I visited a start-up that will sell cleaning rounds to parks, campuses and seafronts. They need a battery-driven pavement sweeper that drives itself and has two arms, for the bottles, boxes and bags that sweeping leaves behind. The first two must be out with paying users this season, then about 20 a year. They expect to change things after each round.

What they asked for:
- Each arm lifts 5 kg, from the ground up to 750 mm out from the machine's side. Users will try their own tools, so the tool mount is ISO 9409-1-50-4-M6.
- Picked litter stays sorted in two kinds, at least 10 litres of each.
- It sweeps a strip at least 600 mm wide and holds 50 litres of sweepings.
- One attendant empties it, and no single lift is over 25 kg.
- An 8-hour shift on one charge, at a mean draw of 900 W. Their depots have 48 V chargers.
- 6 km/h between sites.
- It travels empty on their trailer: bed 2,000 mm long, 1,250 mm between side boards 250 mm high, 500 kg payload, ramp 1 in 6. The arms may fold out above the boards.
- It works in rain and grit, among the public, with the attendant nearby. It must stop by itself for anyone in its way, including someone lying down (take 200 mm as their height).

They can pay about €95,000, so parts and labour have to stay near €50,000.

We would build it in our own sheet-metal and machine shop. There is no money for steel moulds. Our deburring drum takes parts up to 300 mm, and longer edges are done by hand, so they cost time.

---

**What the shift and the trailer ask**

8 h at 900 W is 7.2 kWh. A 51.2 V, 150 Ah pack holds 7.68 kWh, weighs 65 kg and has to sit low in the middle. I plan on 380 kg in all. On the 1 in 6 ramp that is 613 N of slope, or about 700 N with rolling drag. The hardest arm case is 5 kg held at full stretch.

**Three wheels, arms low on the sides**

Four wheels need springing to stay on a broken pavement, and a driven rear axle would take the hopper's place. Three wheels always stand. One front wheel drives and steers, and the space behind it is free for the brush. With a wheelbase of 815 mm and 60° of lock, the rear axle's centre turns on 470 mm.

Three wheels tip sooner. With the centre of gravity an estimated 370 mm behind the front wheel, the tipping line passes 196 mm from it, so 380 kg resists with about 730 N m. A stretched, loaded arm takes up to about 145 N m of that.

Arms on the roof would keep clear of people's legs. To reach the ground 750 mm beyond the wheels, though, their two long links would need about 1.2 m together. With the feet at the front corners, 320 mm above the road, 408 + 376 = 784 mm is enough. Down there they can strike legs. The low scanners stop them, except round a claw that is picking. There the arm may push with 140 N, but ISO/TS 15066 allows 130 N on a clamped shin and 65 N on a face. The limit must come down to 65 N, and the arms' force and the tine tips' pressure there must be measured, and cut if they can injure. A 50 x 50 x 4 steel beam carries both feet. An outstretched arm bends it with 113 N m + 285 N x 0.28 m = 193 N m, which is 18 MPa over 10,460 mm³.

**Throwing the dirt over the brush**

A roller that throws straight back needs a hopper mouth near the road. The 25 kg limit calls for several small lift-out tubs, and their rims stand 217 mm up. So the 710 mm roller throws forward against a curved baffle, and the dirt goes over the roller into the hopper. At 550 rpm the tips of the 250 mm brush move at 7.2 m/s.

The roller hangs in two swing arms and rides on the road by its own weight, because the lift actuator's eye floats in a slot. Lifting about 20 kg takes 196 N x 235/185 = 249 N of the actuator's 750. A fan draws air over the hopper and through a filter. The brush motor gives 12 N m, or 96 N at the tips; wet leaves will show whether that is enough.

**One joint in two sizes**

Two finished arms with their cabinets would take too much of €50,000. We build twelve joints to one layout in two sizes. Each has a hollow 100:1 strain wave reducer with its own crossed roller bearing, a frameless motor, a spring brake and two absolute encoders.

| Axis | Needed with 5 kg | Rated / peak |
|---|---|---|
| Base | swinging only, on level ground | 87 / 200 N m |
| Shoulder | 49 for the load, 113 in all (estimate) | 87 / 200 |
| Elbow | about 55 | 87 / 200 |
| First wrist | 11 for the load, 14 in all (estimate) | 10 / 35 |
| Second wrist | about 12 | 10 / 35 |
| Third wrist | little, the load is on its axis | 10 / 35 |

The shoulder and two wrists exceed their full-speed rating but stay within the gears' mean limits of 140 and 14 N m. Heavy lifts are therefore slow. They must be short too: the gears pass 65%, so raising 113 N m takes 1.74 N m of a motor rated at 1.4. The brakes hold 200 and 30 N m. Twelve M4 screws of class 12.9 hold each large output by friction: 12 x 5.3 kN x 0.15 x 28.5 mm = 272 N m. Two dowels take over in a collision.

The housings are sand-cast A356, which needs only a pattern and a core box. Milling them from block would turn most of the metal into chips. The links are drawn 6061 tube, each bonded to a casting at the elbow and to a turned piece at its other end.

**A claw that cages its load**

Squeezing 5 kg firmly would need a heavy gearmotor at the end of the arm. Two geared jaws with curved, interleaving tines close under the load instead. With the claw pointing down, each jaw then resists 24.5 N x 22 mm = 0.5 N m, of the 3 N m that the drive shares between both. With the claw level, the lower jaw can take 49 N x 69 mm = 3.4 N m, over that rating but under the peak of 4.6, so heavy things are carried claw down.

Two touchless bins stand beside the hood, one within reach of each arm. Neither arm reaches the other's bin, so each arm picks one kind of litter. Each lid needs about 0.06 N m, and its servo gives 0.12.

**One wheel that drives and steers**

The ramp asks for 700 N x 0.125 m = 88 N m. The wheel drive is rated at 60 and peaks at 150, which suits a short ramp. Its brake holds 8 x 18 = 144 N m. Turning the wheel at rest takes about 2,000 N x 0.7 x 35 mm = 49 N m; the steering motor is rated at 50 and peaks at 80. A crossed roller ring carries the fork, so the motor shaft carries only torque.

**Skin and frame without steel moulds**

Moulded panels of this size need the steel tools we can't buy. The hood, flanks, nose, apron and fenders are vacuum-formed ABS, 3 to 5 mm thick, with draft, and most are trimmed by router. The small shaped pieces are printed in PA12, so a change costs a new file. The frame is 40 x 40 x 3 steel tube with laser-cut sheet. Most feet, lugs and brackets fit the deburring drum, and the large sheets, the long strips and the arm beam are brushed by hand.

**Leads, stops and eyes**

Power and CAN run from board to board through the hollow joints. The claw's lead runs outside as far as the forearm, where it wears, so it has a plug at each end. A stop button at the tail and the attendant's radio stop cut the motors' power and close the brakes. Two safety scanners under the deck look out 160 mm above the road, below a lying person's 200, and a third looks ahead from the nose.

Batteries, motors, reducers, brakes, scanners, slides, wheels and the filter are bought.

**Building it and taking it apart**

The frame is welded first, and the seats that matter are cut afterwards. Steering, wheels, brush, hopper, electrics and panels follow, then the arms as finished units. The roller slides out at the left with the sill off. The battery slides out to the left with that flank off. At 65 kg it must go onto a lift table. Two knobs free the hopper drawer.

**Check against the brief**

- 5 kg per arm: not shown. By estimate it is held within the gears' mean limits, with the first wrist right at its limit, so the hand must be weighed, and lightened if it is over. Full speed with 5 kg is missed, and so is holding it for long with the claw level, so the controller must lift it slowly and carry it claw down. To be tested, with the shoulder motor's heat.
- Reach: met, about 870 mm beyond the wheels, straight out from each arm's foot.
- Tool mount: met, four M6 on a 50 mm circle round a 31.5 mm pilot.
- Litter: volume met, two liners of about 12 litres. Sorting is to be tested, because the machine must sometimes turn to bring a piece to the arm that picks its kind. Boxes wider than the bins' 154 mm mouths won't go in, so the start-up must say what sizes it expects.
- Sweeping width and volume: met, about 700 mm of bristles and four tubs of 15 litres, or six of 10.
- 25 kg lift: met with dry grit (15.1 l x 1.5 + 1.3 = 24 kg). Missed with a tub full of wet sand. Six tubs of 10 litres must replace the four: 10 x 2 + 1.3 = 21 kg with wet sand.
- 8 h: met on paper with 6% in hand, and that shrinks as the cells age. To be tested. Once they have lost 6% it is missed, so a larger pack must be sized for aged cells, with its weight and room.
- 48 V charging: met with chargers that can be set for lithium iron phosphate. Whether the depots' can is still to be asked. Each also needs a plug with a pilot contact, because the socket is dead without it.
- Speed: met, 7.9 km/h.
- Trailer bed: met, 1,719 mm long without the arms, and 1,126 mm wide below the tops of the boards.
- Trailer payload: met by the 380 kg estimate. To be weighed.
- Ramp: clearance met. The tail clears 11°, the ramp is 9.5°, and with the brush up about 14 mm stays over the crest. Front wheel grip in the wet is to be tested. The brake acts on that wheel too, so a winch on the trailer must hold the machine, by an eye on its frame.
- Rain and grit: sealed against both, to be tested.
- Stopping for people: ahead and at the sides, to be tested. Missed round a picking claw, where the arm must stop at a touch of 65 N, and behind the tail, which nothing watches, so it reverses only while the attendant holds a button. A safety scanner on the hopper's back, 160 mm above the road, must stop it too, through a safety relay with more inputs.
- €50,000: not costed, and it must be before release. Joints built here, sand castings, formed panels and printed pieces serve it.
- Two this season: not shown. Lead times and our own hours must be planned.
- Driving itself: the lidar, camera and computer are in the model, the software isn't. It must be written and tested.

I haven't yet worked these changes into the model that follows. They all hold up its release, the larger pack too, because a test shift on new cells says nothing of aged ones.

design.py (build123d, millimetres) builds the pieces and their assembly, and ends with product, the parts list, where each made piece names the folder of its shop programs. Part 1 of 6:

FILE: design.py
"""Three-wheeled pavement sweeper with two six-axis litter-picking arms. The nose points to -y; x = 0 is the centre line."""
import functools
import math
from collections import defaultdict
from itertools import accumulate
from types import SimpleNamespace

from build123d import *


# ---------------------------------------------------------------- arms
ARM_X, ARM_Z = 580, 320  # centre of each foot's mounting face
UPPER_ARM, FOREARM, ELBOW_OFFSET, TOOL_LENGTH = 408, 376, 121, 94
ARM_RANGE, PAYLOAD = 175, 5
BASE_RANGE = (163, 88)  # round the nose and toward the tail, both short of the flank; the controller keeps the other links off the body
LEFT_POSE = (164, 128, -100, -122, 98, 0)
RIGHT_POSE = (34, -111, -91, -112, -90, 70)
ARM_ZERO = (180, 180, -90, 0, 0)  # the controller's zero from the shoulder outward: the arm stands straight up
LEFT_JAWS, RIGHT_JAWS = 48, 0

# A joint's z runs from its output to its cap and its x along the side branch; 0 is where the two axes cross.
LARGE = SimpleNamespace(
    name="Large", d=124, seam=63, top=85, rim_z=50, slant=11, branch=77, branch_d=116, blend=3, band=11, band_d=122,
    spigot=100, spigot_long=13, rim=8, screw_at=6.5, radial=(4, 14), count=6, wall=5.5, mouth=112, seal=6,
    size=25, hollow=29, rated=87, peak=200, speed=150, out_z=-55, out_d=76, out_bore=29, out_pcd=57, out_screw=(4, 14), plate=8,
    out_washer=(8, 0.8), out_tighten=5.1, out_dowel=(5, 14),
    seat_z=-36, flange_d=110, flange=8, pcd=102, bolts=12, screw=(4, 25), body_d=86, body_z=-20, in_z=-16, in_d=48, in_pcd=41, in_screw=(3, 25),
    can_d=93, can_flange=5, ring=12, can_top=18, stator_d=85, stack_z=-12, stack=13, coil=5.5, ledge=2, gap_d=63, rotor_bore=51, torque=1.4,
    bearing=(30, 42, 7), bearing_z=9, brake=(68, 92, 3, 16), brake_torque=2, post_r=40, posts=(20, 15), tube=(22, 16), shaft_bore=23.5,
    board_d=96, board_flat=44, encoder_d=56, poles=64, lead=6, motor_lead=4.4, sleeve=("Large lead sleeve", 6, 9), cap_wall=3, cap_screw=20,
    grams=dict(housing=700, inner=9, outer=17, output=400, input=225, stack=164, coils=168, rotor=120, brake=330, disc=55, ring=35, seal=14, screw=2.7, dowel=2.1))
SMALL = SimpleNamespace(
    name="Small", d=82, seam=50, top=57, rim_z=34, slant=10, branch=52, branch_d=76, blend=2.5, band=8, band_d=81,
    spigot=66, spigot_long=10, rim=6, screw_at=4.8, radial=(3, 10), count=4, wall=4.5, mouth=72, seal=4,
    size=14, hollow=14, rated=10, peak=35, speed=180, out_z=-43, out_d=45, out_bore=20, out_pcd=34, out_screw=(3, 10), plate=6,
    out_washer=(6, 0.6), out_tighten=2.2, out_dowel=(4, 10),
    seat_z=-28, flange_d=70, flange=6, pcd=64, bolts=8, screw=(3, 16), body_d=54, body_z=-15, in_z=-12, in_d=27, in_pcd=21, in_screw=(2.5, 16),
    can_d=58, can_flange=4, ring=8, can_top=12, stator_d=50, stack_z=-9, stack=8, coil=4, ledge=1.4, gap_d=35, rotor_bore=26, torque=0.25,
    bearing=(15, 24, 5), bearing_z=5, brake=(40, 56, 2, 9), brake_torque=0.3, post_r=24, posts=(15, 10), tube=(11, 9), shaft_bore=11.6,
    board_d=66, board_flat=28, encoder_d=30, poles=32, lead=3.5, motor_lead=3, sleeve=("Lead sleeve", 4.5, 7), cap_wall=2.5, cap_screw=16,
    grams=dict(housing=270, inner=2.5, outer=5, output=135, input=45, stack=40, coils=43, rotor=33, brake=85, disc=14, ring=10, seal=5, screw=1.1, dowel=1))
RATIO = 100
OUT_PILOT, DOWEL_PLAY, DOWEL_ZONE, DOWEL_LEAD_IN = 2, 0.08, 0.02, 0.3  # depth of an output flange's pilot; its dowels' play in the reducer, their position zone and their holes' chamfer
SEAM_GAP, SLIP, BOND, PRESS = 1, 0.08, 0.1, 0.02  # between two housings; on a spigot, in a bonded seat, in a ball bearing's seat
BEARING_FLOAT = 0.5  # the reducer locates the rotor shaft, so the rear bearing slides in the can with this room under its lip
STRETCH = 0.98  # a rubber band's bore, as a part of its seat
POST_ANGLES = (60, 180, 300)  # standoffs and cap screws
LEAD_ANGLE = 120  # where the motor's leads leave the can
BOARD_T, STEADY_T, ENCODER_T, ENCODER_GAP = 1.6, 2, 3, 1.4  # a reader chip stands 0.9 high in the gap
ENCODER_HUB, SET_SCREW_ANGLE = (4, 4.6), 215  # wall and height of the output ring's hub
CAP_GASKET, CAP_GAP, CAP_PLUG = 3, 2, (6.2, 3)  # foam under each cap, free and squeezed; the rubber plug over each of its screws
SLEEVE_WALL, BRAKE_FLAT = 0.5, 0.5  # guard of the motor's leads; depth of the two flats that drive a brake's disc
RECESS = (0.76, 0.26, 1)  # arch on both sides of a joint's barrel: its chord and rise as parts of the diameter, and its depth
FOOT_D, FOOT_T, FOOT_HIGH, FOOT_PCD = 170, 20, 59, 146
ARM_SOCKET_Z, ARM_PLUG = 33, (24, 76)  # a metal plug on the inboard side of each foot: its diameter and reach
FOOT_DOWEL, FOOT_DOWEL_ANGLE = (8, 16), 65  # two dowels locate each foot
FOOT_SLOT = (10, 8.1)  # in the arm plate one dowel has a reamed hole, and the other this slot that points at it
UPPER_TUBE, FORE_TUBE, TUBE_WALL, TUBE_LAP = 92, 78, 3, 22
SKIM, TUBE_DOWEL = 0.5, (4, 8)  # turned off a drawn tube's wall where it is bonded; the dowel that clocks each of these seats
UPPER_SEAT, FORE_SEAT, FORE_BORE = UPPER_TUBE - 2 * SKIM, FORE_TUBE - 2 * SKIM, FORE_TUBE - 2 * (TUBE_WALL - SKIM)
CLAW_LEAD, FORE_SOCKET, DECK_SOCKET = 3.5, (290, 170), (215, 80)  # the outside lead plugs into the forearm, so far along and round it, and under the deck
COLLAR, CONE_END, NECK_END, NECK_D, ELBOW_END, ELBOW_NECK_D = 15, 112, 120, 102, 88, 88
CONE_SPOT = (6, 52)  # spot face for the dowel in the shoulder's cone: its diameter, and its floor from the axis
BAND_HOLES = (16, 5)  # count and size, in the wide band at the shoulder
STRAP, FORE_STRAP, UPPER_STRAP_D, FORE_STRAP_D = 8, 14, 97, 83
TOOL_PCD, TOOL_PILOT, TOOL_FACE = 50, 31.5, 63  # ISO 9409-1-50-4-M6
TOOL_SOCKET_Z, PLUG_HIGH, PLUG_REACH = -74, 17, 22  # angled M8 plug, to IEC 61076-2-104

# ---------------------------------------------------------------- claws: z runs out from the tool flange, x along the jaw shafts
CLAW_BODY, CLAW_BRIDGE, CLAW_PILOT, CHEEK_T = (56, 64, 26), 18, 3, 4
CLAW_SLIP, CLAW_LEAD_IN, BRIDGE_PITCH = 0.1, 0.5, 9  # the cheeks slip over the body; the screws of the bridge between them
CHEEK_SCREW = (26, 13)
CLAW_PIN = SimpleNamespace(d=6, shank=8, head=6, head_d=5.99, land=1.8, narrow=4.6)  # the pilot centres the claw, and this diamond pin only clocks it
CLAW_MOTOR_D, CLAW_MOTOR_Z, CLAW_MOTOR_PCD, CLAW_MOTOR_PILOT, CLAW_SHAFT_D, CLAW_FLAT = 22, 14, 17, 9, 6, 2.5
MODULE, JAW_TEETH, PINION_TEETH, GEAR_T, GEAR_X, BACKLASH = 1, 34, 22, 7, 33, 0.1
JAW_Y = MODULE * JAW_TEETH / 2
JAW_Z = CLAW_MOTOR_Z + math.sqrt((MODULE * (JAW_TEETH + PINION_TEETH) / 2) ** 2 - JAW_Y ** 2)
JAW_SHAFT_D, JOURNAL_D, JAW_FLAT = 10, 8, 2.5
JAW_BUSH, PINION_BUSH = (8, 10, 5.5, 15), (5, 7, 5, 11)  # bore, seat, length and flange, which is 1 thick
FLAT_TURN = 90 / JAW_TEETH  # a gear's flat stands a quarter pitch off a tooth, so that it meshes with one that is turned over
GUARD_HIGH, GUARD_WALL, GUARD_SEAT, GUARD_SCREW_Z = 12, 1.5, 6, 52
GEAR_RING = SimpleNamespace(groove_d=7.6, groove=0.9, t=0.8, d=10.6, land=0.9)  # DIN 471, for an 8 mm shaft
JAW_END = GEAR_X + GEAR_T + GEAR_RING.groove + GEAR_RING.land
TINE_D, TINE_PITCH, TINES, TINE_ROOT, TINE_SPREAD = 5, 13, 4, 4, 42
TINE_RUN = ((46, 42, 30), (22, 65, 25), (16, 0, 0))  # straight, then a bend and its radius
TINE_BAR_D, TINE_SET_DOWN = 4, 0.05  # a cross-wire weld sinks the bar into each tine
JAW_RANGE = (-16, 55)  # shut, the tips of one row lie between those of the other
GRIP_Z = 105  # middle of the cage that the tines close round a load

# ---------------------------------------------------------------- frame and running gear
DECK_Z, DECK_T, TRAY_Z, TRAY_T = 350, 3, 560, 3  # undersides
DECK_TOP, TRAY_TOP = DECK_Z + DECK_T, TRAY_Z + TRAY_T
TUBE, TUBE_T, BEAM, BEAM_T, BEAM_LONG = 40, 3, 50, 4, 1220
FRAME_Z = DECK_Z - TUBE
RAIL_X, CROSS_LONG, TAIL_LONG, OUTRIGGER_Y = 300, 880, 830, 900
AXLE_Y, TRACK, WHEEL_D, TYRE_W = 1105, 1020, 275, 100
CROSS_Y = (460, AXLE_Y, 1440)
ARM_PLATE_D, HANGER_T = 176, 12
WHEEL_BEARING = (20, 47, 14)  # 6204-2RS
STUB_COLLAR, STUB_SPAN, STUB_THREAD, WASHER_T = 14, 48, 23, 2.5
STEER_Y, STEER_POSE, STEER_RANGE, FRONT_D = 290, 23, 60, 250
STEER_PLATE, SLEW = (180, 12), SimpleNamespace(bore=55, d=120, t=15, pitch=85, inner=65, outer=105, count=8)
SLEW_RECESS, STEER_PILOT, STEM_PILOT = 2, 50, 40  # the ring's seat and the motor's pilot are milled in one set-up, after welding
RUN_OUT = 2  # the deck stands so far clear of each drill, tap and boring bar that comes up through the steering plate
SLEW_Z = DECK_Z - STEER_PLATE[1] + SLEW_RECESS - SLEW.t
FORK_T, FORK_R, FORK_X, FORK_Z, FORK_W = 10, 15, 62, 270, 150
DRIVE_D, DRIVE_PCD, HUB_PCD, STEER_HOLES = 100, 126, 70, 100
SHAFT_D, KEY = 20, (6, 22)  # shafts of both planetary gearmotors, with keys to DIN 6885
POST_D, POSTS, MIDDLE_POSTS = 20, ((150, 80), (460, 460), (450, 1060), (400, 1370)), (462, 1095)

# ---------------------------------------------------------------- sweeping gear
BRUSH_Y, BRUSH_D, BRUSH_LONG, CORE_D, CORE_BORE = 690, 250, 710, 130, 110
BRUSH_Z = BRUSH_D / 2
BOX_X, BOX_Y, BOX_Z, BOX_T, WALL_Z = 375, (490, 876), 48, 2, 72
BAFFLE_Y, BAFFLE_R = 545, 130
DOOR_TOP, DOOR_SLOT, DOOR_SCREWS = 276, 92, ((515, 90), (515, 170), (852, 90), (852, 190))
DOOR_CORNER = (550, 190, 60)  # y, z and run of the corner that is cut away, so that the door passes the idler arm
COVER_T, COVER_GAP = 3, 2  # a cover rides with each end of the roller, inside the box's wall, and shuts the door's slot
COVER_LOBES = ((33, 66, 54), (-30, -10, 52), (-62, -65, 15), (45, -65, 15))  # y, z and radius, from the roller's axis
COVER_X = BOX_X - BOX_T - COVER_GAP
DRIVE_COVER, IDLER_COVER, IDLER_BOSS_D, IDLER_DOWEL = (104, 118), (28.4, 42), 54, 17  # bore and screw circle; the idler pin's boss, and its dowel's radius
SKIRT_T, SKIRT_Z, STRIP = 5, (8, 66), (16, 3)
SIDE_SKIRT_SCREWS, FLAP_SCREWS = (515, 580, 780, 852), (-330, -110, 110, 330)
FLAP_T, FLAP_LEAN, FLAP_LIP, FLAP_FREE, FINGERS, FINGER_SLIT = 1.5, 40, 22, 58, 25, 1.5  # the front skirt trails toward the roller from a lip on the baffle
PIVOT_Y, PIVOT_Z, PIVOT_D, SWING_X, SWING_T, SWING_W, SWING_END_D, LUG_T, LUG_W = 455, 280, 30, 388, 8, 48, 112, 10, 28
PIVOT_BUSH, PIVOT_EYE_D, PIVOT_GAP = (12, 22, 7), 38, 3  # bore, seat and ring width, to ISO 12240-1 series E; the right lug locates the swing, and it floats in the left
PIVOT_BORE = 12.07  # the middle of E10, as plastic bushes are sold: it leaves the shoulder screw room when the bush is warm and wet
PIVOT_SHOULDER, PIVOT_SPACER = LUG_T + 2 * PIVOT_GAP, (16, 1.9, PIVOT_GAP - 0.1)
IDLER_SCREWS = (50, 85)  # from the pivot
LIFT_Y, LIFT_LOW, LIFT_LONG, LIFT_RANGE = 640, 158, 350, (-13, 37)
LIFT_FLOAT, LIFT_NECK, LIFT_PLAY = 24, 48, 3  # the actuator's upper eye rises in a slot, so the brush rides on the ground by its own weight
LUG_TIE, FLOAT_SCREW = (30, -48, 18), 50  # length of the plate that spaces the lift lugs, and its y and z from the eye
FLOAT_WASHER = (10.5, 20, 2)  # ISO 7089
LIFT_HIGH, LIFT_STROKE = LIFT_LOW + LIFT_LONG, LIFT_RANGE[1] - LIFT_RANGE[0]
BRUSH_MOTOR_D, BRUSH_MOTOR_LONG, BRUSH_MOTOR_PCD, HUB_T, HUB_PINS, PIN, PIN_DEEP = 80, 230, 60, 30, 84, (6, 30), 16
GUARD_GAP, AIR_HOLES = 2, (12, 9)  # the ring round the brush motor: its gap to the roller; count and size of its holes
GUARD_RING = (18, COVER_X - COVER_T - BRUSH_LONG / 2 - GUARD_GAP)  # its reach into the roller, and its flange
ROLLER_SEAL, ROLLER_GAP = 6, 4  # foam at the roller's free end, free and squeezed, takes up the roller's tolerance
HOPPER_X, HOPPER_Y, HOPPER_Z, HOPPER_T, HOPPER_LIP, HOPPER_RIM = 380, 880, 70, 1.5, 220, 18
TUB, TUB_T, TUB_GAP, TUB_HANDLE_D = (372, 286, 146), 1.5, 2, 10  # four lift-out tubs of 15 litres
SLIDE, SLIDE_Z, SLIDE_SCREWS = (600, 80, 26), 250, (-260, -180, 180, 260)  # the hopper is a drawer on two full-extension slides: their length, height and width
RUNNER, WIPER, WIPER_GAP = (100, 4), (12, 7), 5  # the plates that carry the slides; the pile strip on the hopper's rims, and its gap under the roof
KNOB_X, KNOB_STUD, HOPPER_SEAL, HANDLE, HANDLE_Z = 200, 12, (32, 10), (10, 200, 35, 15), 250  # the handle's rod, span, reach and bends
FILTER, FILTER_Y, FILTER_GASKET, FILTER_BUSH = (540, 280, 56), 1272, (20, 6), 4  # its bushes stop the foam's squeeze
PLENUM_HIGH, PLENUM_T, FAN_PCD = 70, 2, 250
BATTERY, BATTERY_Y, BATTERY_PINS = (560, 420, 195), 720, 150
BATTERY_LUG, BATTERY_EAR, GUIDE, GUIDE_LONG, GUIDE_PLAY = (30, 60, 6), (4, 40), (25, 3), 500, 1  # the ears' thickness and the height of their screws

# ---------------------------------------------------------------- bodywork
COATS = 0.1  # paint on each face of the apron
SKIN, BODY_Z = 4, 357
# Hood: y, half width at its foot, height of the roof, fullness of the arch
HOOD = ((-50, 180, 782, 3.4), (14, 196, 812, 3.6), (155, 235, 872, 3.8), (300, 305, 934, 4.4), (500, 396, 1002, 6), (700, 464, 1052, 7.6),
        (860, 487, 1080, 8), (1080, 490, 1103, 8), (1250, 488, 1096, 8))
HOOD_FRONT, HOOD_TAIL, HOOD_CROWN = 14, 190, 0.04
HOOD_DRAFT = 3  # the flanks don't tuck in under the shoulders
HOOD_FOOT_Y, HOOD_SCREW_Z, HOOD_TAB = 370, 172, 20  # the front screws stand over the flanks' shoulders, so far up the tab of their foot
HOOD_TAPE, HOOD_GAP, NOSE_SEAL = (6, 3), 2, (36, 6)  # foam under the hood's foot, and its squeezed height; foam between nose and hood
HATCH, HATCH_R, HATCH_UP, HATCH_LAP, HATCH_GASKET = (340, 210), 20, 175, 28, 1.5  # behind the tail panel, it gives onto the fuses and the computer
TAIL_LEAN, REAR_FEET, TAIL_SCREW_Z = 8, 80, 24
NOSE_Y, NOSE_R, NOSE_BROW, NOSE_TOP, NOSE_BLEND, CAMERA_Z = 10, 197, 738, 819, 24, 704
BIN_X, BIN_Y, BIN_D, BIN_TOP, BIN_T, BIN_TURN, BIN_PCD = 375, 155, 252, 738, 1, 49, 120
HEAD_SPIGOT, HEAD_PLAY, THUMB_Z = 36, 1.5, -10  # a thumb screw frees a bin's head, which stays on its coiled lead while the liner lifts out
LINER, BIN_DRAIN, BIN_SOCKET_Y = (240, 212, 340), 10, 325
BIN_COIL = (22, 4, 9, 705)  # diameter, pitch, turns and foot of that coil
HEAD_BEAD, EYE_BEZEL = (1.5, 5), 3
BAND_HIGH, BAND_WAIST, LID_D, LID_HIGH, EYE, EYE_Z = 104, 28, 162, 32, (62, 24), 44
SERVO_PLAY = 0.5  # in its printed pocket, where the glue fills it; the lid's bore lines the servo up
LID_HINGE, LID_RANGE, SERVO, SERVO_FLAT, BIN_PORT_Z, BIN_ARC = (98, 100), 85, (27, 12.2, 23), 1.6, 16, 359.9
FLANK_T, FLANK_X, FLANK_DRAFT, FLANK_END, LEDGE_R, LEDGE_RISE = 5, 518, 1.2, 200, 18, 0.25
LEDGE_GAP, LEDGE_NECK, LEAD_NOTCH = 3, (250, 200, 72), 14  # a flank's top reaches in to the hood's foot; it is cut back where bin and hood meet, and for the bin's lead
HOOD_STRIP, HOOD_STRIP_Y = (34, 10), 285  # a rubber wedge on the hood laps that joint and sheds the rain outward
FRONT_SWEEP, REAR_SWEEP, TAIL_Y, TAIL_R = 14, 4, 1280, 200
FLANK_TOP = ((-120, 582), (60, 571), (170, 584), (350, 656), (560, 748), (760, 826), (940, 890), (1090, 928), (1240, 938), (1400, 905), (1560, 830))  # y, z
FLANK_FEET, NOSE_FEET, FLANK_OUT = (560, 1000, 1205), 40, (58, -4)  # a flank comes so far out and then up, past its arm
FOOT = SimpleNamespace(w=40, t=5, long=70, hole=60, high=180, short=32)  # bracket of the panels
# Apron, from the centre line outward: x and y of its upper edge, x and y of its rim, height of its shoulder
APRON = ((0, -128, 0, -186, 298), (130, -117, 140, -177, 293), (260, -80, 280, -150, 270), (375, -32, 410, -104, 252), (448, 35, 503, -20, 247),
         (484, 135, 540, 115, 250), (490, 260, 538, 260, 262), (486, 450, 524, 450, 280))
APRON_END, APRON_LOW, APRON_ARCH, APRON_ARCH_X, APRON_RISE_Y = 400, 172, 203, 400, 170
NOTCH_Z, SCANNER_NOTCH, BEAM_NOTCH, APRON_FLANGE = 256, (108, -56), (385, 96), (425, -30)
APRON_SCREWS = ((165, -50), (455, 290), (455, 370))
SILL_X, SILL_Z, SILL_T, SILL_WRAP, SILL_SCREWS = 515, 222, 2, 52, (440, 945, 1250)
FENDER_Z, FENDER_R, FENDER_LIP, FENDER_OUT, FENDER_T = 50, 283, 236, 48, 3
LIDAR_Y, LIDAR_D, LIDAR_TOP, LIDAR_HIGH, LIDAR_PCD, MAST_PORT = 688, 108, 1136, 100, 84, 60
LIDAR_HOLE, LIDAR_COLLAR = 112, (113, 38)  # the hood squeezes a rubber collar, which keeps rain out and steadies the mast
DOME_D, DOME_HIGH, DOME_X, DOME_Y = 128, 58, 398, 1090
DOMES = {"Left dome": -DOME_X, "Centre dome": 0, "Right dome": DOME_X}
SCANNER_Y, SCANNER_Z, SCANNER_BACK = -128, 259, -90
SCAN_PLANE, LOW_SCAN_Z, SIDE_SCANNER = 62, 160, (355, 400)  # a scanner's plane over its foot; two hang head down and look out under the apron and the sills
SCANNER_HANGER = SimpleNamespace(w=60, t=4, back=38, top=34, screw=(18, 8))  # its back and its screws in the deck are measured from the scanner's axis
TAIL_PANEL_Y, TAIL_PANEL_TOP, TAIL_FEET = 1474, 945, 150
PANEL_UNITS = {"Stop button": (22, 0, 860), "Key switch": (22, 40, 760), "Reset button": (22, -40, 760)}  # thread, x, z
# The heavy wiring ends on two brackets of the frame, and the tail panel comes off over its units: bracket, thread, side and the panel's hole
POWER_UNITS = {"Isolator": ("Isolator bracket", 22, -1, 40), "Charging socket": ("Socket bracket", 32, 1, 50)}
POWER_Z, POWER_BRACKET_W = 490, 60

# Units on the tray, which drains at its edges; each has a sealed case. What is bought, length, width, height, x, y, grams
UNITS = {
    "Main fuse": ("fuse holder with 100 A fuse, 80 V DC", 90, 40, 40, -200, 1310, 150),
    "Contactor": ("DC contactor 100 A, 24 V coil, with mirror contact", 80, 60, 75, -230, 1210, 450),
    "Second contactor": ("DC contactor 100 A, 24 V coil, with mirror contact and precharge", 80, 60, 75, -230, 1110, 450),
    "Busbar block": ("fused distribution block 48 V 100 A, 10 ways", 200, 60, 45, -200, 1000, 600),
    "Standby fuses": ("two-way fuse block, 40 A and 15 A, 80 V DC", 70, 50, 40, -50, 1310, 180),
    "Charge relay": ("DC relay 60 V 50 A, closed by the charger's pilot contact, with interlock contact", 80, 60, 60, 140, 1320, 300),
    "Brake chopper": ("brake chopper 60 V with resistor, 300 W, 3 kW peak", 160, 70, 55, -230, 890, 1100),
    "Converter": ("DC converter 48 V to 24 V 5 A and 12 V 12 A, with enable input", 200, 110, 55, -230, 760, 1500),
    "Radio stop": ("two-channel radio stop receiver 24 V, with the attendant's transmitter", 120, 80, 45, -230, 620, 350),
    "Safety relay": ("configurable safety relay 24 V, 16 safe inputs, with speed monitor, field switching, reset input and contactor monitoring", 100, 90, 100, -380, 1180, 550),
    "Computer": ("fanless vision and vehicle computer 12 V 90 W with radio", 260, 200, 85, 170, 1180, 4200),
    "Traction drive": ("motor drive 48 V 60 A peak, with brake output, safe torque off and safe brake control", 180, 120, 55, 200, 900, 1500),
    "Auxiliary drive": ("five-channel motor drive 48 V 40 A for steering, brush, lift, fan and shaker, with safe torque off", 200, 130, 55, 200, 660, 1700),
    "Arm controller": ("twin arm controller 48 V 2 x 12 A, 25 A peak, with safe stop input and CAN, claw and lid outputs", 260, 180, 120, 0, 360, 6500)}
COOLING_FAN, COOLING_FAN_AT = (120, 25, 105), (-215, 400)  # side, height and hole pitch; it blows up through the tray
# Cable ways
NOSE_PORT, TAIL_PORT, PANEL_PORT, GLANDS = (0, 110), (-160, 1390), (0, 1455), ((455, 760), (130, 410))
TRAY_PORTS = (NOSE_PORT, (-360, 550), (370, 780), TAIL_PORT, (140, 1390))
SCANNER_PORT = (SIDE_SCANNER[0], SIDE_SCANNER[1] - 50)
GROMMETS = {"Port grommet": (40, 34, 3), "Lead grommet": (12, 8, 3), "Bin grommet": (8, 4, 5), "Shaker grommet": (6, 3, 2)}  # hole, bore, panel
PORT_D, LEAD_PORT_D, BIN_PORT_D, SHAKER_PORT_D = (row[0] for row in GROMMETS.values())


# ================================================================ helpers
UP = (Align.CENTER, Align.CENTER, Align.MIN)
PITCH = {2: 0.4, 2.5: 0.45, 3: 0.5, 4: 0.7, 5: 0.8, 6: 1, 8: 1.25, 10: 1.5, 16: 2, 20: 1.5, 22: 1.5, 32: 1.5}
CLEAR = {2: 2.4, 2.5: 2.9, 3: 3.4, 4: 4.5, 5: 5.5, 6: 6.6, 8: 9, 10: 11, 16: 17}
SIDES = (-1, 1)


def sin(a):
    return math.sin(math.radians(a))


def cos(a):
    return math.cos(math.radians(a))


def tan(a):
    return math.tan(math.radians(a))


def circle_of(d, count, start=0):
    """Points evenly spaced on a bolt circle."""
    return [(d / 2 * cos(start + k * 360 / count), d / 2 * sin(start + k * 360 / count)) for k in range(count)]


def both(points):
    """Each point and its image across the centre line."""
    return [(s * x, y) for x, y in points for s in SIDES]


def chamfered(outline):
    """Corners (r, z) of a turned outline; a third number breaks that corner."""
    out = []
    for before, (r, z, *c), after in zip([outline[-1], *outline], outline, [*outline[1:], outline[0]]):
        for other in (before, after) if c else ():
            way = (Vector(*other[:2]) - Vector(r, z)).normalized() * c[0]
            out.append((r + way.X, z + way.Y))
        out += [] if c else [(r, z)]
    return out


def half_section(outline):
    """The face to revolve about z."""
    return Face(Wire.make_polygon([(r, 0, z) for r, z in chamfered(outline)]))


def sleeve(bore, d, z0, z1, edge=0):
    """Outline of a plain ring or disc."""
    c = (edge,) if edge else ()
    return [(bore / 2, z0, *(c if bore else ())), (d / 2, z0, *c), (d / 2, z1, *c), (bore / 2, z1, *(c if bore else ()))]


def hole(at, along, d, depth, **more):
    """A drilled hole. more: tap and thread (its depth), ream, sink (across its countersink)."""
    return dict(at=Vector(at), along=Vector(along).normalized(), d=d, depth=depth, **more)


def tapped(at, along, m, depth, through=False, pitch=None):
    pitch = pitch or PITCH[m]
    return hole(at, along, round(m - pitch + 0.001, 2 if m == 2.5 else 1), depth + (0 if through else 3 * pitch), tap=m, thread=depth, pitch=pitch, through=through)


def drills(holes):
    """What the holes take away."""
    cutters = []
    for h in holes:
        r, depth = h.get("ream", h["d"]) / 2, h["depth"]
        edge = [(r, -0.5), (r, depth)]
        if "tap" in h:
            edge = [(h["tap"] / 2, -0.5), (h["tap"] / 2, h["thread"])] + ([] if h["through"] else [(r, h["thread"]), (r, depth)])
        if "sink" in h:
            edge = [(h["sink"] / 2 + 0.5, -0.5), (r, h["sink"] / 2 - r), (r, depth)]
        cutters.append(Plane(h["at"], z_dir=h["along"]) * Solid.revolve(half_section([(0, -0.5), *edge, (0, depth)]), 360, Axis.Z))
    return cutters


def threads(holes):
    """The tapped holes of a bought unit, as the product lists them."""
    return [{"male": False, "d": h["tap"], "pitch": h["pitch"], "from": h["at"], "to": h["at"] + h["along"] * h["thread"]} for h in holes if "tap" in h]


def stud(m, at, to, pitch=None):
    return {"male": True, "d": m, "pitch": pitch or PITCH[m], "from": at, "to": to}


def turned(outline, holes=()):
    """A piece revolved about z, and drilled."""
    with BuildPart() as piece:
        revolve(half_section(outline), Axis.Z)
        if holes:
            add(drills(holes), mode=Mode.SUBTRACT)
    return piece.part


def flange(start, end, angle, radius, face):
    """A flange on the edge start to end of a sheet's base, which lies to the left. Its face has x along that edge and -y outward from the end of the bend; a positive angle folds up."""
    return SimpleNamespace(start=Vector(start), end=Vector(end), angle=angle, radius=radius, face=face, flanges=[])


def sheet(t, face, flanges=(), holes=()):
    """A cut sheet whose base lies on z = 0, with the holes that are drilled after bending."""
    return SimpleNamespace(t=t, face=face, flanges=list(flanges), holes=list(holes))


def folded(blank):
    t = blank.t

    def leaves(leaf, place):
        out = [place * Solid.extrude(leaf.face.face(), (0, 0, t))] if leaf.face else []
        for f in leaf.flanges:
            edge = place * Location(Plane(f.start, x_dir=f.end - f.start, z_dir=(0, 0, 1)))
            long, centre = (f.end - f.start).length, t + f.radius if f.angle > 0 else -f.radius
            root = Face(Wire.make_polygon([(0, 0, 0), (long, 0, 0), (long, 0, t), (0, 0, t)]))
            out.append(edge * Solid.revolve(root, abs(f.angle), Axis((0, 0, centre), (-math.copysign(1, f.angle), 0, 0))))
            out += leaves(f, edge * Pos(0, 0, centre) * Rot(-f.angle, 0, 0) * Pos(0, 0, -centre))
        return out

    with BuildPart() as piece:
        add(leaves(blank, Location()))
        if blank.holes:
            add(drills(blank.holes), mode=Mode.SUBTRACT)
    return piece.part


def leg(long, high, holes=(), corner=0, over=0):
    """A flange's face: it runs from x = 0 to long and from y = 0 to -high. holes: x, distance from the bend, diameter. over: both ends run on, to close a box's corners."""
    with BuildSketch() as face:
        with Locations((-over, 0)):
            Rectangle(long + 2 * over, high, align=(Align.MIN, Align.MAX))
        if corner:
            fillet(face.vertices().group_by(Axis.Y)[0], corner)
        for x, y, d in holes:
            with Locations((x, -y)):
                Circle(d / 2, mode=Mode.SUBTRACT)
    return face.sketch


def curve(knots, t):
    """A smooth value through knots (t, value) that never overshoots them."""
    k = min(max(sum(a <= t for a, _ in knots) - 1, 0), len(knots) - 2)
    rates = [(b[1] - a[1]) / (b[0] - a[0]) for a, b in zip(knots, knots[1:])]
    slopes = [rates[0], *(2 * p * q / (p + q) if p * q > 0 else 0 for p, q in zip(rates, rates[1:])), rates[-1]]
    (t0, a), (t1, b) = knots[k:k + 2]
    h = t1 - t0
    s = (t - t0) / h
    return (1 + 2 * s) * (1 - s) ** 2 * a + s * (1 - s) ** 2 * h * slopes[k] + s * s * (3 - 2 * s) * b + s * s * (s - 1) * h * slopes[k + 1]


def draped(arches, wall, first, last):
    """A solid lofted through open arches of points, each closed by its chord; with wall, the room under a skin of that thickness. first, last: outward normals of the two flat ends."""
    steps = [sum((a[k + 1] - a[k]).length for a in arches) / len(arches) for k in range(len(arches[0]) - 1)]
    wires = []
    for i, arch in enumerate(arches):
        before, after, points = arches[max(i - 1, 0)], arches[min(i + 1, len(arches) - 1)], []
        for k, p in enumerate(arch):
            along = (after[k] - p).normalized() if i == 0 else (p - before[k]).normalized() + ((after[k] - p).normalized() if after is not arch else Vector())
            normal = (arch[min(k + 1, len(arch) - 1)] - arch[max(k - 1, 0)]).cross(along).normalized()
            if i == 0:
                normal = (normal - first * normal.dot(first)).normalized()
            points.append(p - ((normal + last) / (1 + normal.dot(last)) if after is arch else normal) * wall)
        wires.append(Wire([Edge.make_spline(points, parameters=[0, *accumulate(steps)]), Edge.make_line(points[-1], points[0])]))
    return Solid.make_loft(wires)


def block(x, y, z):
    """A box between two values on each axis."""
    return Solid.make_box(x[1] - x[0], y[1] - y[0], z[1] - z[0], Plane((x[0], y[0], z[0])))


def mirrored(make):
    """The left-hand piece for a right-hand one."""
    with BuildPart() as piece:
        add(make())
        mirror(about=Plane.YZ, mode=Mode.REPLACE)
    return piece.part


# ================================================================ standard parts
CAP_HEAD = {2: 3.8, 2.5: 4.5, 3: 5.5, 4: 7, 5: 8.5, 6: 10, 8: 13, 10: 16}
KEY_SIZE = {2: 1.5, 2.5: 2, 3: 2.5, 4: 3, 5: 4, 6: 5, 8: 6, 10: 8}
SUNK_HEAD = 2.24


def socketed(outline, across, top, deep):
    with BuildPart() as screw:
        revolve(half_section(outline), Axis.Z)
        with BuildSketch(Plane.XY.offset(top)):
            RegularPolygon(across / 2, 6, major_radius=False)
        extrude(amount=-deep, mode=Mode.SUBTRACT)
    return screw.part


def make_cap_screw(m, long):
    return socketed([(0, -long), (m / 2, -long), (m / 2, 0), (CAP_HEAD[m] / 2, 0), (CAP_HEAD[m] / 2, m), (0, m)], KEY_SIZE[m], m, 0.55 * m)


def make_button_screw(m, long):
    return socketed([(0, -long), (m / 2, -long), (m / 2, 0), (0.95 * m, 0), (0.95 * m, 0.1 * m), (0.75 * m, 0.35 * m), (0.42 * m, 0.55 * m), (0, 0.55 * m)], 0.6 * m, 0.55 * m, 0.4 * m)


def make_sunk_screw(m, long):
    return socketed([(0, -long), (m / 2, -long), (m / 2, (1 - SUNK_HEAD) * m / 2), (SUNK_HEAD * m / 2, 0), (0, 0)], 0.63 * m, 0, 0.45 * m)


def make_set_screw(m, long):
    return socketed([(0, -long), (0.38 * m, -long), (m / 2, 0.12 * m - long), (m / 2, 0), (0, 0)], m / 2, 0, 0.4 * long)


def make_shoulder_screw(d, long, m, thread):
    """ISO 7379; the shoulder's end seats on z = 0."""
    return socketed([(0, -thread), (m / 2, -thread), (m / 2, 0), (d / 2 - 0.02, 0), (d / 2 - 0.02, long), (0.78 * d, long), (0.78 * d, long + 0.7 * d), (0, long + 0.7 * d)], d / 2, long + 0.7 * d, 4)


def make_lock_nut(m, across, hexagon, high):
    """ISO 10511."""
    with BuildPart() as nut:
        with BuildSketch():
            RegularPolygon(across / 2, 6, major_radius=False)
        extrude(amount=hexagon)
        Cylinder(0.46 * across, high, align=UP)
        Hole(m / 2)
    return nut.part


WELD_NUTS = {5: (15.5, 2, 8, 5), 6: (18.5, 2.5, 10, 7), 8: (22.5, 3, 13, 10)}  # ISO 21670: flange, its thickness, across flats, height


def make_weld_nut(m):
    d, t, across, high = WELD_NUTS[m]
    with BuildPart() as nut:
        with BuildSketch():
            RegularPolygon(across / 2, 6, major_radius=False)
        extrude(amount=high)
        Cylinder(d / 2, t, align=UP)
        Hole(m / 2)
    return nut.part


def make_spring_pin(d, long):
    """ISO 8752, as fitted."""
    with BuildPart() as pin:
        revolve(half_section([(0.3 * d, 0), (d / 2, 0, 0.6), (d / 2, long, 0.6), (0.3 * d, long)]), Axis.Z)
        Box(d, 0.12 * d, long, align=(Align.MIN, Align.CENTER, Align.MIN), mode=Mode.SUBTRACT)
    return pin.part


def make_insert():
    return turned(sleeve(4, 5, -8, 0))


def make_thumb_screw():
    """DIN 464 M4 x 8."""
    return turned([(0, -8), (2, -8), (2, 0), (4, 0), (4, 6), (8, 6, 0.4), (8, 9.5, 0.4), (0, 9.5)])


def make_standoff(long):
    """Male-female hexagon standoff M3, standing on z = 0."""
    with BuildPart() as post:
        with BuildSketch():
            RegularPolygon(2.75, 6, major_radius=False)
        extrude(amount=long)
        Cylinder(1.5, 6, align=(Align.CENTER, Align.CENTER, Align.MAX))
        with Locations((0, 0, long)):
            Hole(1.5, 7)
    return post.part


def make_bearing_ring(sizes, outer):
    bore, d, wide = sizes
    r, ball, seat = (bore + 0.32 * (d - bore)) / 2 + 0.05 * outer, (d - bore) / 8, (d if outer else bore) / 2
    return turned([(seat, 0, 0.3), (r, 0, 0.3), (r, wide / 2 - ball), (r + ball, wide / 2), (r, wide / 2 + ball), (r, wide, 0.3), (seat, wide, 0.3)])


def make_flanged_bush(bore_d, d, long, flange_d):
    """The flange stands on z = 0."""
    return turned([(bore_d / 2, 1 - long), (d / 2, 1 - long, 0.4), (d / 2, 0), (flange_d / 2, 0), (flange_d / 2, 1), (bore_d / 2, 1, 0.3)])


def make_rivet_nut():
    """M5, before its neck is folded; the panel's outer face is z = 0."""
    return turned([(2.5, -14.5), (3.5, -14.5, 0.4), (3.5, 0), (5, 0), (5, 1), (2.8, 1), (2.8, -9), (2.5, -9)])


def make_gland(m):
    """Cable gland with a thread of m x 1.5."""
    r, bore_r = m / 2, m / 2 - 4
    with BuildPart() as gland:
        revolve(half_section([(bore_r, -8), (r, -8), (r, 0), (r - 0.4, 0), (r - 0.4, 5.5), (r + 2.6, 5.5), (r + 2.6, 19), (r - 0.4, 25), (bore_r, 25)]), Axis.Z)
        with BuildSketch():
            RegularPolygon(r + 1.5, 6, major_radius=False)
            Circle(bore_r, mode=Mode.SUBTRACT)
        extrude(amount=3.5)
    return gland.part


def make_grommet(d, bore_d, t):
    """The panel lies on z = 0; the barb is pushed through it from above."""
    rim = d / 2 + (3 if d > 20 else 2)
    return turned([(bore_d / 2, -2), (d / 2 - 0.2, -2), (d / 2 + 0.8, 0), (d / 2, 0), (d / 2, t), (rim, t), (rim, t + 2), (bore_d / 2, t + 2)])

# ================================================================ bodywork, built in the vehicle's own coordinates
TAIL_ROWS = (20, 38, 54, 70, 84)  # angles round the hood's tail


def hood_row(y):
    return [curve([(r[0], r[k]) for r in HOOD], y) for k in (1, 2, 3)]


def hood_point(y, half, top, full, angle):
    """A point of the hood's arch; angle runs from 0 at the right foot to 180 at the left."""
    reach = (abs(cos(angle)) ** full + abs(sin(angle)) ** full) ** (-1 / full)
    across, up = reach * cos(angle), reach * sin(angle) * (top - TRAY_TOP)
    up *= 1 - HOOD_CROWN * across ** 2
    return Vector(across * (half - up * tan(HOOD_DRAFT)), y, TRAY_TOP + up)


@functools.cache
def hood_body(wall):
    first, last = HOOD[0][0], HOOD[-1][0]
    rows = [(y, *hood_row(y)) for y in (first + (last - first) * k / 16 for k in range(17))]
    half, top, full = hood_row(last)
    rows += [(last + HOOD_TAIL * sin(a), half - HOOD_TAIL * (1 - cos(a)), top - HOOD_TAIL * (1 - cos(a)) - a / 10, full - a / 30) for a in TAIL_ROWS]
    arches = [[hood_point(*row, 186 - k * 192 / 28) for k in range(29)] for row in rows]
    lean = lambda p: tan(TAIL_LEAN) * (p.Z - TRAY_TOP) * max(p.Y - last, 0) / (rows[-1][0] - last)
    arches = [[p - Vector(0, lean(p), 0) for p in arch] for arch in arches]
    return draped(arches, wall, Vector(0, -1, 0), Vector(0, cos(TAIL_LEAN), sin(TAIL_LEAN)))


def hatch_place():
    """Middle of the hatch on the hood's flat tail; y runs up it and z outward."""
    tail = HOOD[-1][0] + HOOD_TAIL * sin(TAIL_ROWS[-1])
    return Pos(0, tail, TRAY_TOP) * Rot(0, 0, 180) * Rot(90 - TAIL_LEAN, 0, 0) * Pos(0, HATCH_UP, 0)


def hatch_screws():
    return both([((HATCH[0] + HATCH_LAP) / 2 + 2, s * (HATCH[1] / 2 - 20)) for s in SIDES])


def hatch_opening():
    with BuildSketch() as face:
        RectangleRounded(*HATCH, HATCH_R)
    return face.sketch


def hatch_gasket_sheet():
    with BuildSketch() as face:
        RectangleRounded(HATCH[0] + 2 * HATCH_LAP, HATCH[1] + HATCH_LAP, 6)
        add(hatch_opening(), mode=Mode.SUBTRACT)
        with Locations(*hatch_screws()):
            Circle(5.5, mode=Mode.SUBTRACT)
    return sheet(HATCH_GASKET, face.sketch)


def hatch_cover_sheet():
    """The cooling air leaves by the slots, under a visor."""
    half, top = HATCH[0] / 2 + HATCH_LAP, (HATCH[1] + HATCH_LAP) / 2
    with BuildSketch() as face:
        Rectangle(2 * half, 2 * top)
        fillet(face.vertices().group_by(Axis.Y)[0], 6)
        with Locations((0, HATCH[1] / 2 - 42)):
            with GridLocations(104, 13, 3, 5):
                SlotOverall(94, 6, mode=Mode.SUBTRACT)
        with Locations(*hatch_screws()):
            Circle(CLEAR[5] / 2, mode=Mode.SUBTRACT)
    return sheet(SILL_T, face.sketch, [flange((half, top), (-half, top), 90, SILL_T, leg(2 * half, 16, corner=3))])


def make_hood_tape():
    """Runs round under the middle of the hood's wall."""
    first, last = HOOD_FRONT, HOOD[-1][0]
    side = [(hood_row(y)[0], y) for y in (first + (last - first) * k / 24 for k in range(25))]
    side += [(HOOD[-1][1] - HOOD_TAIL * (1 - cos(a)), last + HOOD_TAIL * sin(a)) for a in TAIL_ROWS]
    foot = Edge.make_spline(side)
    inset = lambda by: [foot @ (k / 40) + Vector(0, 0, 1).cross(foot % (k / 40)) * by for k in range(41)]
    with BuildPart() as tape:
        with BuildSketch():
            with BuildLine():
                outer, inner = (Spline(inset((SKIN + s * HOOD_TAPE[0]) / 2)) for s in SIDES)
                Line(outer @ 0, inner @ 0)
                Polyline(outer @ 1, (0, (outer @ 1).Y), (0, (inner @ 1).Y), inner @ 1)
            make_face()
            mirror(about=Plane.YZ)
        extrude(amount=HOOD_TAPE[1], dir=(0, 0, 1))
    return tape.part

def hood_wall(y, z):
    """Point and outward normal of the hood's right side."""
    return hood_body(0).find_intersection_points(Axis((600, y, z), (-1, 0, 0)))[0]


def make_right_strip():
    """Bonded along the hood's side; its lip lies on the flank's top."""
    (wide, high), first, last, sections = HOOD_STRIP, HOOD_STRIP_Y, HOOD[-1][0], []
    for y in (first + (last - first) * k / 24 for k in range(25)):
        near = hood_wall(y, ledge_z(hood_row(y)[0], y))[0].X
        foot, top = (hood_wall(y, ledge_z(near, y) + up)[0] for up in (0, high))
        lip = Vector(foot.X + wide, y, ledge_z(foot.X + wide, y))
        sections.append(Wire.make_polygon([foot, lip, lip + (0, 0, 1.5), top]))
    with BuildPart() as strip:
        add(Solid.make_loft(sections))
    return strip.part


def make_left_strip():
    return mirrored(make_right_strip)


@functools.cache
def hood_seat():
    """Where the right front screw bears on the hood, and how far the wall toes in and leans there."""
    point, normal = hood_wall(HOOD_FOOT_Y, TRAY_TOP + HOOD_SCREW_Z)
    return point, math.degrees(math.atan2(-normal.Y, normal.X)), math.degrees(math.asin(normal.Z))


def hood_tab_screw():
    """y and z of the screw in a front foot of the hood."""
    lean = hood_seat()[2]
    return 2 * FOOT.t * (1 - cos(lean)) + HOOD_TAB * sin(lean), HOOD_SCREW_Z - (SKIN + 0.3) * sin(lean)


def hood_foot_sheet():
    """Its upright stands on y = 0, and the tab at the top leans with the hood's wall."""
    t, half, lean, (y, z) = FOOT.t, FOOT.w / 2, hood_seat()[2], hood_tab_screw()
    high = z - HOOD_TAB * cos(lean) - 2 * t * (1 + sin(lean))
    post = flange((-half, 2 * t), (half, 2 * t), 90, t, leg(FOOT.w, high))
    post.flanges = [flange((0, -high), (FOOT.w, -high), round(lean, 1), t, leg(FOOT.w, HOOD_TAB + 12, corner=3))]
    return sheet(t, foot_sheet(0, HOOD_SCREW_Z).face, [post], [tapped((0, y, z), (0, cos(lean), -sin(lean)), 5, t + 0.5, True)])


def hood_feet():
    """Piece, its place on the tray with y pointing inboard, and the seat of its screw outside the hood."""
    (point, toe, lean), tail, feet = hood_seat(), HOOD[-1][0] + HOOD_TAIL * sin(TAIL_ROWS[-1]), []
    for s in SIDES:
        wall = Pos(s * point.X, point.Y, point.Z) * Rot(0, 0, s * (90 - toe))
        feet.append(("Hood foot", wall * Pos(0, (SKIN + 0.3) * cos(lean) - hood_tab_screw()[0], -HOOD_SCREW_Z), wall * Rot(90 - lean, 0, 0) * Pos(0, 0, 0.05)))
    for s in SIDES:
        place = Pos(s * REAR_FEET, tail, TRAY_TOP) * Rot(0, 0, 180) * Pos(0, SKIN + 0.3, 0)
        feet.append(("Hood rear foot", place, place * Rot(90 - TAIL_LEAN, 0, 0) * Pos(0, TAIL_SCREW_Z, SKIN + 0.35)))
    return feet


def hood_screw_places():
    return [seat for _, _, seat in hood_feet()]


def roof_z(x, y):
    """Height of the roof."""
    return curve([(p.X, p.Z) for p in (hood_point(y, *hood_row(y), a) for a in range(150, 29, -2))], x)


def dome_place(x):
    """On the roof and square to it."""
    return Location(Plane((x, DOME_Y, roof_z(x, DOME_Y)), x_dir=(20, 0, roof_z(x + 10, DOME_Y) - roof_z(x - 10, DOME_Y)), z_dir=(roof_z(x - 10, DOME_Y) - roof_z(x + 10, DOME_Y), 0, 20)))


def hood_holes():
    screws = [hole(p.position, -Plane(p).z_dir, CLEAR[5], SKIN + 2) for p in hood_screw_places()]
    screws += [hole((hatch_place() * Pos(x, y)).position, -Plane(hatch_place()).z_dir, 7, SKIN + 2) for x, y in hatch_screws()]
    return screws + [hole((x, DOME_Y, roof_z(x, DOME_Y) + 4), (0, 0, -1), 12, SKIN + 10) for x in DOMES.values()]


def make_hood():
    with BuildPart() as hood:
        add(hood_body(0))
        add(block((-600, 600), (HOOD_FRONT, 1600), (TRAY_TOP + HOOD_GAP, 1200)), mode=Mode.INTERSECT)
        add(hood_body(SKIN), mode=Mode.SUBTRACT)
        with Locations((0, LIDAR_Y, LIDAR_TOP - LIDAR_HIGH)):
            Cylinder(LIDAR_HOLE / 2, 120, mode=Mode.SUBTRACT)
        extrude(Pos((hatch_place() * Pos(0, 0, -SKIN / 2)).position) * Rot(90, 0, 0) * hatch_opening(), amount=30, both=True, mode=Mode.SUBTRACT)
        add(drills(hood_holes()), mode=Mode.SUBTRACT)
    return hood.part


def make_dome(x):
    """Radome of one satellite antenna; its rim follows the roof."""
    with BuildPart() as dome:
        for wall, mode in ((0, Mode.ADD), (3, Mode.SUBTRACT)):
            r, high = DOME_D / 2 - wall, DOME_HIGH - wall - 12 * bool(x)
            with BuildSketch(Plane(dome_place(x) * Rot(90, 0, 0))):
                with BuildLine():
                    EllipticalCenterArc((0, 0), r, high, start_angle=0, arc_size=90)
                    Polyline((0, high), (0, -30), (r, -30), (r, 0))
                make_face()
            revolve(axis=Axis(dome_place(x).position, Plane(dome_place(x)).z_dir), mode=mode)
        with Locations(dome_place(x) * Pos(0, 0, 26)):  # seat of the antenna
            Cylinder(24, DOME_HIGH - 31.5 - 12 * bool(x) - 0.5, align=UP)
            Cylinder(12, DOME_HIGH - 28 - 12 * bool(x), align=UP)
        add(hood_body(0).moved(Pos(0, 0, 0.15)), mode=Mode.SUBTRACT)
    return dome.part


def make_antenna():
    return turned(sleeve(0, 46, -14, 0, 1))


def flank_plan(inset, inboard):
    """Plan of the right flank: round the bin, along the side and round the tail."""
    front, rear = FLANK_X - BIN_X - inset, TAIL_R - inset
    with BuildSketch() as plan:
        with BuildLine():
            nose = CenterArc((BIN_X, BIN_Y), front, FRONT_SWEEP - 90, 90 - FRONT_SWEEP)
            tail = CenterArc((FLANK_X - TAIL_R, TAIL_Y), rear, 0, 90 - REAR_SWEEP)
            Line(nose @ 1, tail @ 0)
            a, b = nose @ 0, tail @ 1
            Polyline(b, (inboard, b.Y + (b.X - inboard) * tan(REAR_SWEEP)), (inboard, a.Y - (a.X - inboard) * tan(FRONT_SWEEP)), a)
        make_face()
    return plan.sketch


def ledge_line(wall):
    """Side view of the flank's upper edge, as it lies at x = FLANK_X."""
    slope = lambda k: (FLANK_TOP[min(k + 1, len(FLANK_TOP) - 1)][1] - FLANK_TOP[max(k - 1, 0)][1]) / (FLANK_TOP[min(k + 1, len(FLANK_TOP) - 1)][0] - FLANK_TOP[max(k - 1, 0)][0])
    return Edge.make_spline([(FLANK_X, y, z - wall * math.sqrt(1 + slope(k) ** 2 + LEDGE_RISE ** 2)) for k, (y, z) in enumerate(FLANK_TOP)], parameters=[y for y, _ in FLANK_TOP])


@functools.cache
def flank_body(wall):
    low, inboard, line = BODY_Z - 30, FLANK_END - 60, ledge_line(wall)
    a, b = line @ 0, line @ 1
    side = Face(Wire([line, *Wire.make_polygon([b, (FLANK_X, b.Y, 1200), (FLANK_X, a.Y, 1200), a], close=False).edges()]))
    way = Vector(-1, 0, LEDGE_RISE)
    with BuildPart() as flank:
        extrude(Pos(0, 0, low) * flank_plan(wall, inboard), amount=740, taper=FLANK_DRAFT, dir=(0, 0, 1))
        add(Solid.extrude(side.moved(Pos(way * -20)), way * 440), mode=Mode.SUBTRACT)
        top = [f for f in flank.faces() if f.normal_at().Z > 0.5][0]
        fillet([e for e in top.edges() if e.center().X > FLANK_END], LEDGE_R - wall)
    return flank.part


def ledge_z(x, y):
    """Height of the flank's top."""
    return ledge_line(0).intersect(Plane.XZ.offset(-y))[0].Z + LEDGE_RISE * (FLANK_X - x)


def flank_opening():
    """Plan of what is trimmed from the flank's top: the hood lifts straight out of it, and so does the bin."""
    first, (last, half, *_), inboard, r = HOOD[0][0], HOOD[-1], FLANK_END - 60, HOOD_TAIL + LEDGE_GAP
    side = [(hood_row(y)[0] + LEDGE_GAP, y) for y in (first + (last - first) * k / 14 for k in range(15))]
    with BuildSketch() as plan:
        with BuildLine():
            for k in range(0, 14, 2):
                ThreePointArc(*side[k:k + 3])
            corner = CenterArc((half - HOOD_TAIL, last), r, 0, 90)
            Polyline(corner @ 1, (inboard, last + r), (inboard, first), side[0])
        make_face()
        for x, y, radius in ((BIN_X, BIN_Y, BIN_D / 2 + 2), LEDGE_NECK, (BIN_X, BIN_Y + BIN_D / 2 + 2, LEAD_NOTCH / 2)):
            with Locations((x, y)):
                Circle(radius)
    return plan.sketch


def make_right_flank():
    with BuildPart() as flank:
        add(flank_body(0))
        add(block((FLANK_END, 600), (-200, 1600), (BODY_Z, 1200)), mode=Mode.INTERSECT)
        add(flank_body(FLANK_T), mode=Mode.SUBTRACT)
        extrude(Pos(0, 0, TRAY_Z - 20) * flank_opening(), amount=600, dir=(0, 0, 1), mode=Mode.SUBTRACT)
    return flank.part


def make_left_flank():
    return mirrored(make_right_flank)


def flank_foot_places(side):
    """Where the flank's inner face meets the deck; y points inboard."""
    inset = FLANK_T + (DECK_TOP - BODY_Z + 30) * tan(FLANK_DRAFT) + 0.15
    front = Pos(side * BIN_X, BIN_Y, DECK_TOP) * Rot(0, 0, side * FRONT_SWEEP) * Pos(-side * 180, BIN_X - FLANK_X + inset, 0)
    return [front] + [Pos(side * (FLANK_X - inset), y, DECK_TOP) * Rot(0, 0, side * 90) for y in FLANK_FEET]


def nose_profile(wall, foot):
    """Half of the nose's outline, so far inside its skin, from the height foot."""
    cap = (NOSE_R ** 2 + (NOSE_TOP - NOSE_BROW) ** 2) / (2 * (NOSE_TOP - NOSE_BROW))
    r, ball = NOSE_R - wall, cap - wall
    brow = NOSE_TOP - cap + math.sqrt(ball ** 2 - r ** 2)
    with BuildSketch() as profile:
        with BuildLine():
            Polyline((0, NOSE_TOP - wall), (0, foot), (r, foot), (r, brow))
            RadiusArc((r, brow), (0, NOSE_TOP - wall), -ball)
        make_face()
        fillet(profile.vertices().group_by(Axis.X)[-1].sort_by(Axis.Y)[-1], max(NOSE_BLEND - wall, 10))
    return profile.sketch


def nose_body(wall):
    with BuildPart() as nose:
        revolve(Plane.XZ.offset(-NOSE_Y) * nose_profile(wall, BODY_Z - 30), Axis((0, NOSE_Y, 0), (0, 0, 1)))
    return nose.part


def nose_seal_sheet():
    """Wide enough to reach from the nose's edge to the hood's, which is narrower."""
    with BuildSketch() as face:
        add(nose_profile(0.5, TRAY_TOP + HOOD_TAPE[1]))
        add(nose_profile(NOSE_SEAL[0], TRAY_Z), mode=Mode.SUBTRACT)
        mirror(about=Plane.YZ)
    return sheet(NOSE_SEAL[1], face.sketch)


def nose_holes():
    return [hole((0, NOSE_Y - NOSE_R, CAMERA_Z), (0, 1, 0), 22.5, SKIN + 3)]


def make_nose():
    with BuildPart() as nose:
        add(nose_body(0))
        add(block((-300, 300), (-300, NOSE_Y), (BODY_Z, 900)), mode=Mode.INTERSECT)
        add(nose_body(SKIN), mode=Mode.SUBTRACT)
        add(drills(nose_holes()), mode=Mode.SUBTRACT)
    return nose.part


def nose_foot_places():
    return [Pos(0, NOSE_Y, DECK_TOP) * Rot(0, 0, s * NOSE_FEET) * Pos(0, -math.sqrt((NOSE_R - SKIN - 0.05) ** 2 - (FOOT.w / 2) ** 2), 0) for s in SIDES]


def make_camera():
    """Bullet camera; its bezel seats on z = 0."""
    return turned([(0, -45), (10, -45), (10, -16), (11, -16), (11, 0), (20, 0), (20, 16, 2), (14, 16), (13, 12), (0, 13)])


def smooth(points, t):
    """A point of the smooth curve that a polygon guides, t from 0 to 1; it starts and ends at the polygon's ends."""
    padded = [points[0] * 2 - points[1], *points, points[-1] * 2 - points[-2]]
    k = min(int(t * (len(points) - 1)), len(points) - 2)
    s = t * (len(points) - 1) - k
    weights = ((1 - s) ** 3, 3 * s ** 3 - 6 * s * s + 4, -3 * s ** 3 + 3 * s * s + 3 * s + 1, s ** 3)
    return sum((p * (w / 6) for p, w in zip(padded[k:k + 4], weights)), Vector())


@functools.cache
def apron_arches():
    """Level by level from below the rim to the upper edge: a bulge, a hollow and a rounded step."""
    rows = [(-a, b, -c, d, e) for a, b, c, d, e in APRON[:0:-1]] + list(APRON)
    ribs = []
    for top_x, top_y, rim_x, rim_y, shoulder in rows:
        levels = ((1.14, APRON_LOW - 25), (1.05, (shoulder + APRON_LOW) / 2 - 12), (0.96, shoulder - 10), (0.5, shoulder + 2), (0.26, shoulder + 16), (0.2, DECK_Z - 20), (0.14, DECK_Z - 3), (-0.12, DECK_Z))
        guide = [Vector(top_x + (rim_x - top_x) * s, top_y + (rim_y - top_y) * s, z) for s, z in levels]
        ribs.append([smooth(guide, k / 28) for k in range(29)])
    return [[smooth(list(level), k / 28) for k in range(29)] for level in zip(*ribs)]


@functools.cache
def apron_body(wall):
    return draped(apron_arches(), wall, Vector(0, 0, -1), Vector(0, 0, 1))


def apron_edge(x, y):
    """Height of the apron's wavy lower edge; at the corners it runs out under the rim."""
    arch = APRON_LOW - 1 + (APRON_ARCH - APRON_LOW + 1) * (1 + cos(180 * min(abs(x) / APRON_ARCH_X, 1))) / 2
    return max(arch, APRON_LOW + (SILL_Z - APRON_LOW) * (y - APRON_RISE_Y) / (APRON_END - APRON_RISE_Y))


def apron_notches():
    """Plan of the notches for the scanner and the arm beam."""
    with BuildSketch() as plan:
        with Locations((0, SCANNER_NOTCH[1] - 80)):
            RectangleRounded(SCANNER_NOTCH[0], 160, 11)
        with Locations(*both([(BEAM_NOTCH[0] + 90, 0)])):
            RectangleRounded(180, BEAM_NOTCH[1], 11)
    return plan.sketch


def apron_opening():
    with BuildSketch() as plan:
        with Locations((0, APRON_FLANGE[1] + 250)):
            RectangleRounded(2 * APRON_FLANGE[0], 500, 11)
    return plan.sketch


def foot_screw(place):
    """Where the screw of a panel's foot passes the deck."""
    at = (place * Pos(0, FOOT.hole, 0)).position
    return at.X, at.Y


def apron_holes():
    return [hole((x, y, DECK_Z), (0, 0, -1), CLEAR[5], SKIN + 1) for x, y in both(APRON_SCREWS) + [foot_screw(p) for p in nose_foot_places()]]


def make_apron():
    with BuildPart() as apron:
        add(apron_body(0))
        add(block((-600, 600), (-300, APRON_END), (APRON_LOW, 400)), mode=Mode.INTERSECT)
        add(apron_body(SKIN), mode=Mode.SUBTRACT)
        with BuildSketch(Plane.XZ):  # arch over the front wheel
            with BuildLine():
                wave = Spline([(x, apron_edge(x, 0)) for x in range(-APRON_ARCH_X, APRON_ARCH_X + 1, 25)])
                Polyline(wave @ 1, (APRON_ARCH_X, 100), (-APRON_ARCH_X, 100), wave @ 0)
            make_face()
        extrude(amount=300, mode=Mode.SUBTRACT)
        with BuildSketch(Plane.YZ):  # the ends rise to the sills
            Polygon((APRON_RISE_Y - 23, APRON_LOW - 5), (APRON_END + 23, APRON_LOW - 5), (APRON_END + 23, apron_edge(APRON_ARCH_X, APRON_END + 23)), align=None)
        extrude(amount=600, both=True, mode=Mode.SUBTRACT)
        extrude(Pos(0, 0, NOTCH_Z) * apron_notches(), amount=120, dir=(0, 0, 1), mode=Mode.SUBTRACT)
        extrude(Pos(0, 0, NOTCH_Z) * apron_opening(), amount=120, dir=(0, 0, 1), mode=Mode.SUBTRACT)
        add(drills(apron_holes()), mode=Mode.SUBTRACT)
    return apron.part


def sill_sheet(side):
    """x runs back from the axle (forward on the left sill), y up from the lower edge, z outward from the inner face."""
    front, rear, high = side * (APRON_END + 2 - AXLE_Y), side * (TAIL_Y - AXLE_Y), DECK_Z - SILL_Z
    top, x0, x1 = high - 2 * SILL_T, min(front, rear - side * 20), max(front, rear - side * 20)
    with BuildSketch() as face:
        with Locations((min(front, rear), 0)):
            Rectangle(abs(rear - front), top, align=(Align.MIN, Align.MIN))
        with Locations((0, FENDER_Z - SILL_Z)):
            Circle(FENDER_LIP + 10, mode=Mode.SUBTRACT)
    lip = flange((x1, top), (x0, top), -90, SILL_T, leg(x1 - x0, 26, [(x1 - side * (y - AXLE_Y), 14, CLEAR[5]) for y in SILL_SCREWS], 3))
    ends = [(rear, 0), (rear, top)][::side]
    return sheet(SILL_T, face.sketch, [lip, flange(*ends, -SILL_WRAP, TAIL_R - 5, leg(top, 10))])


def sill_place(side):
    return Location(Plane((side * (SILL_X - SILL_T), AXLE_Y, SILL_Z), x_dir=(0, side, 0), z_dir=(side, 0, 0)))


def fender_body(wall):
    """A whole turn about z, of which the fender is the top; its flange lies on z = 0."""
    lean = math.degrees(math.atan2(FENDER_R - FENDER_LIP - 14, FENDER_OUT))
    foot, brim = FENDER_R - wall / cos(lean), FENDER_T - wall
    with BuildPart() as fender:
        with BuildSketch(Plane.XZ) as profile:
            Polygon((0, -8), (FENDER_R + 40, -8), (FENDER_R + 40, brim), (foot - brim * tan(lean), brim), (foot - (FENDER_OUT - wall) * tan(lean), FENDER_OUT - wall), (0, FENDER_OUT - wall), align=None)
            fillet(profile.vertices().group_by(Axis.Y)[-1].sort_by(Axis.X)[-1], 18 - wall)
        revolve(axis=Axis.Z)
    return fender.part
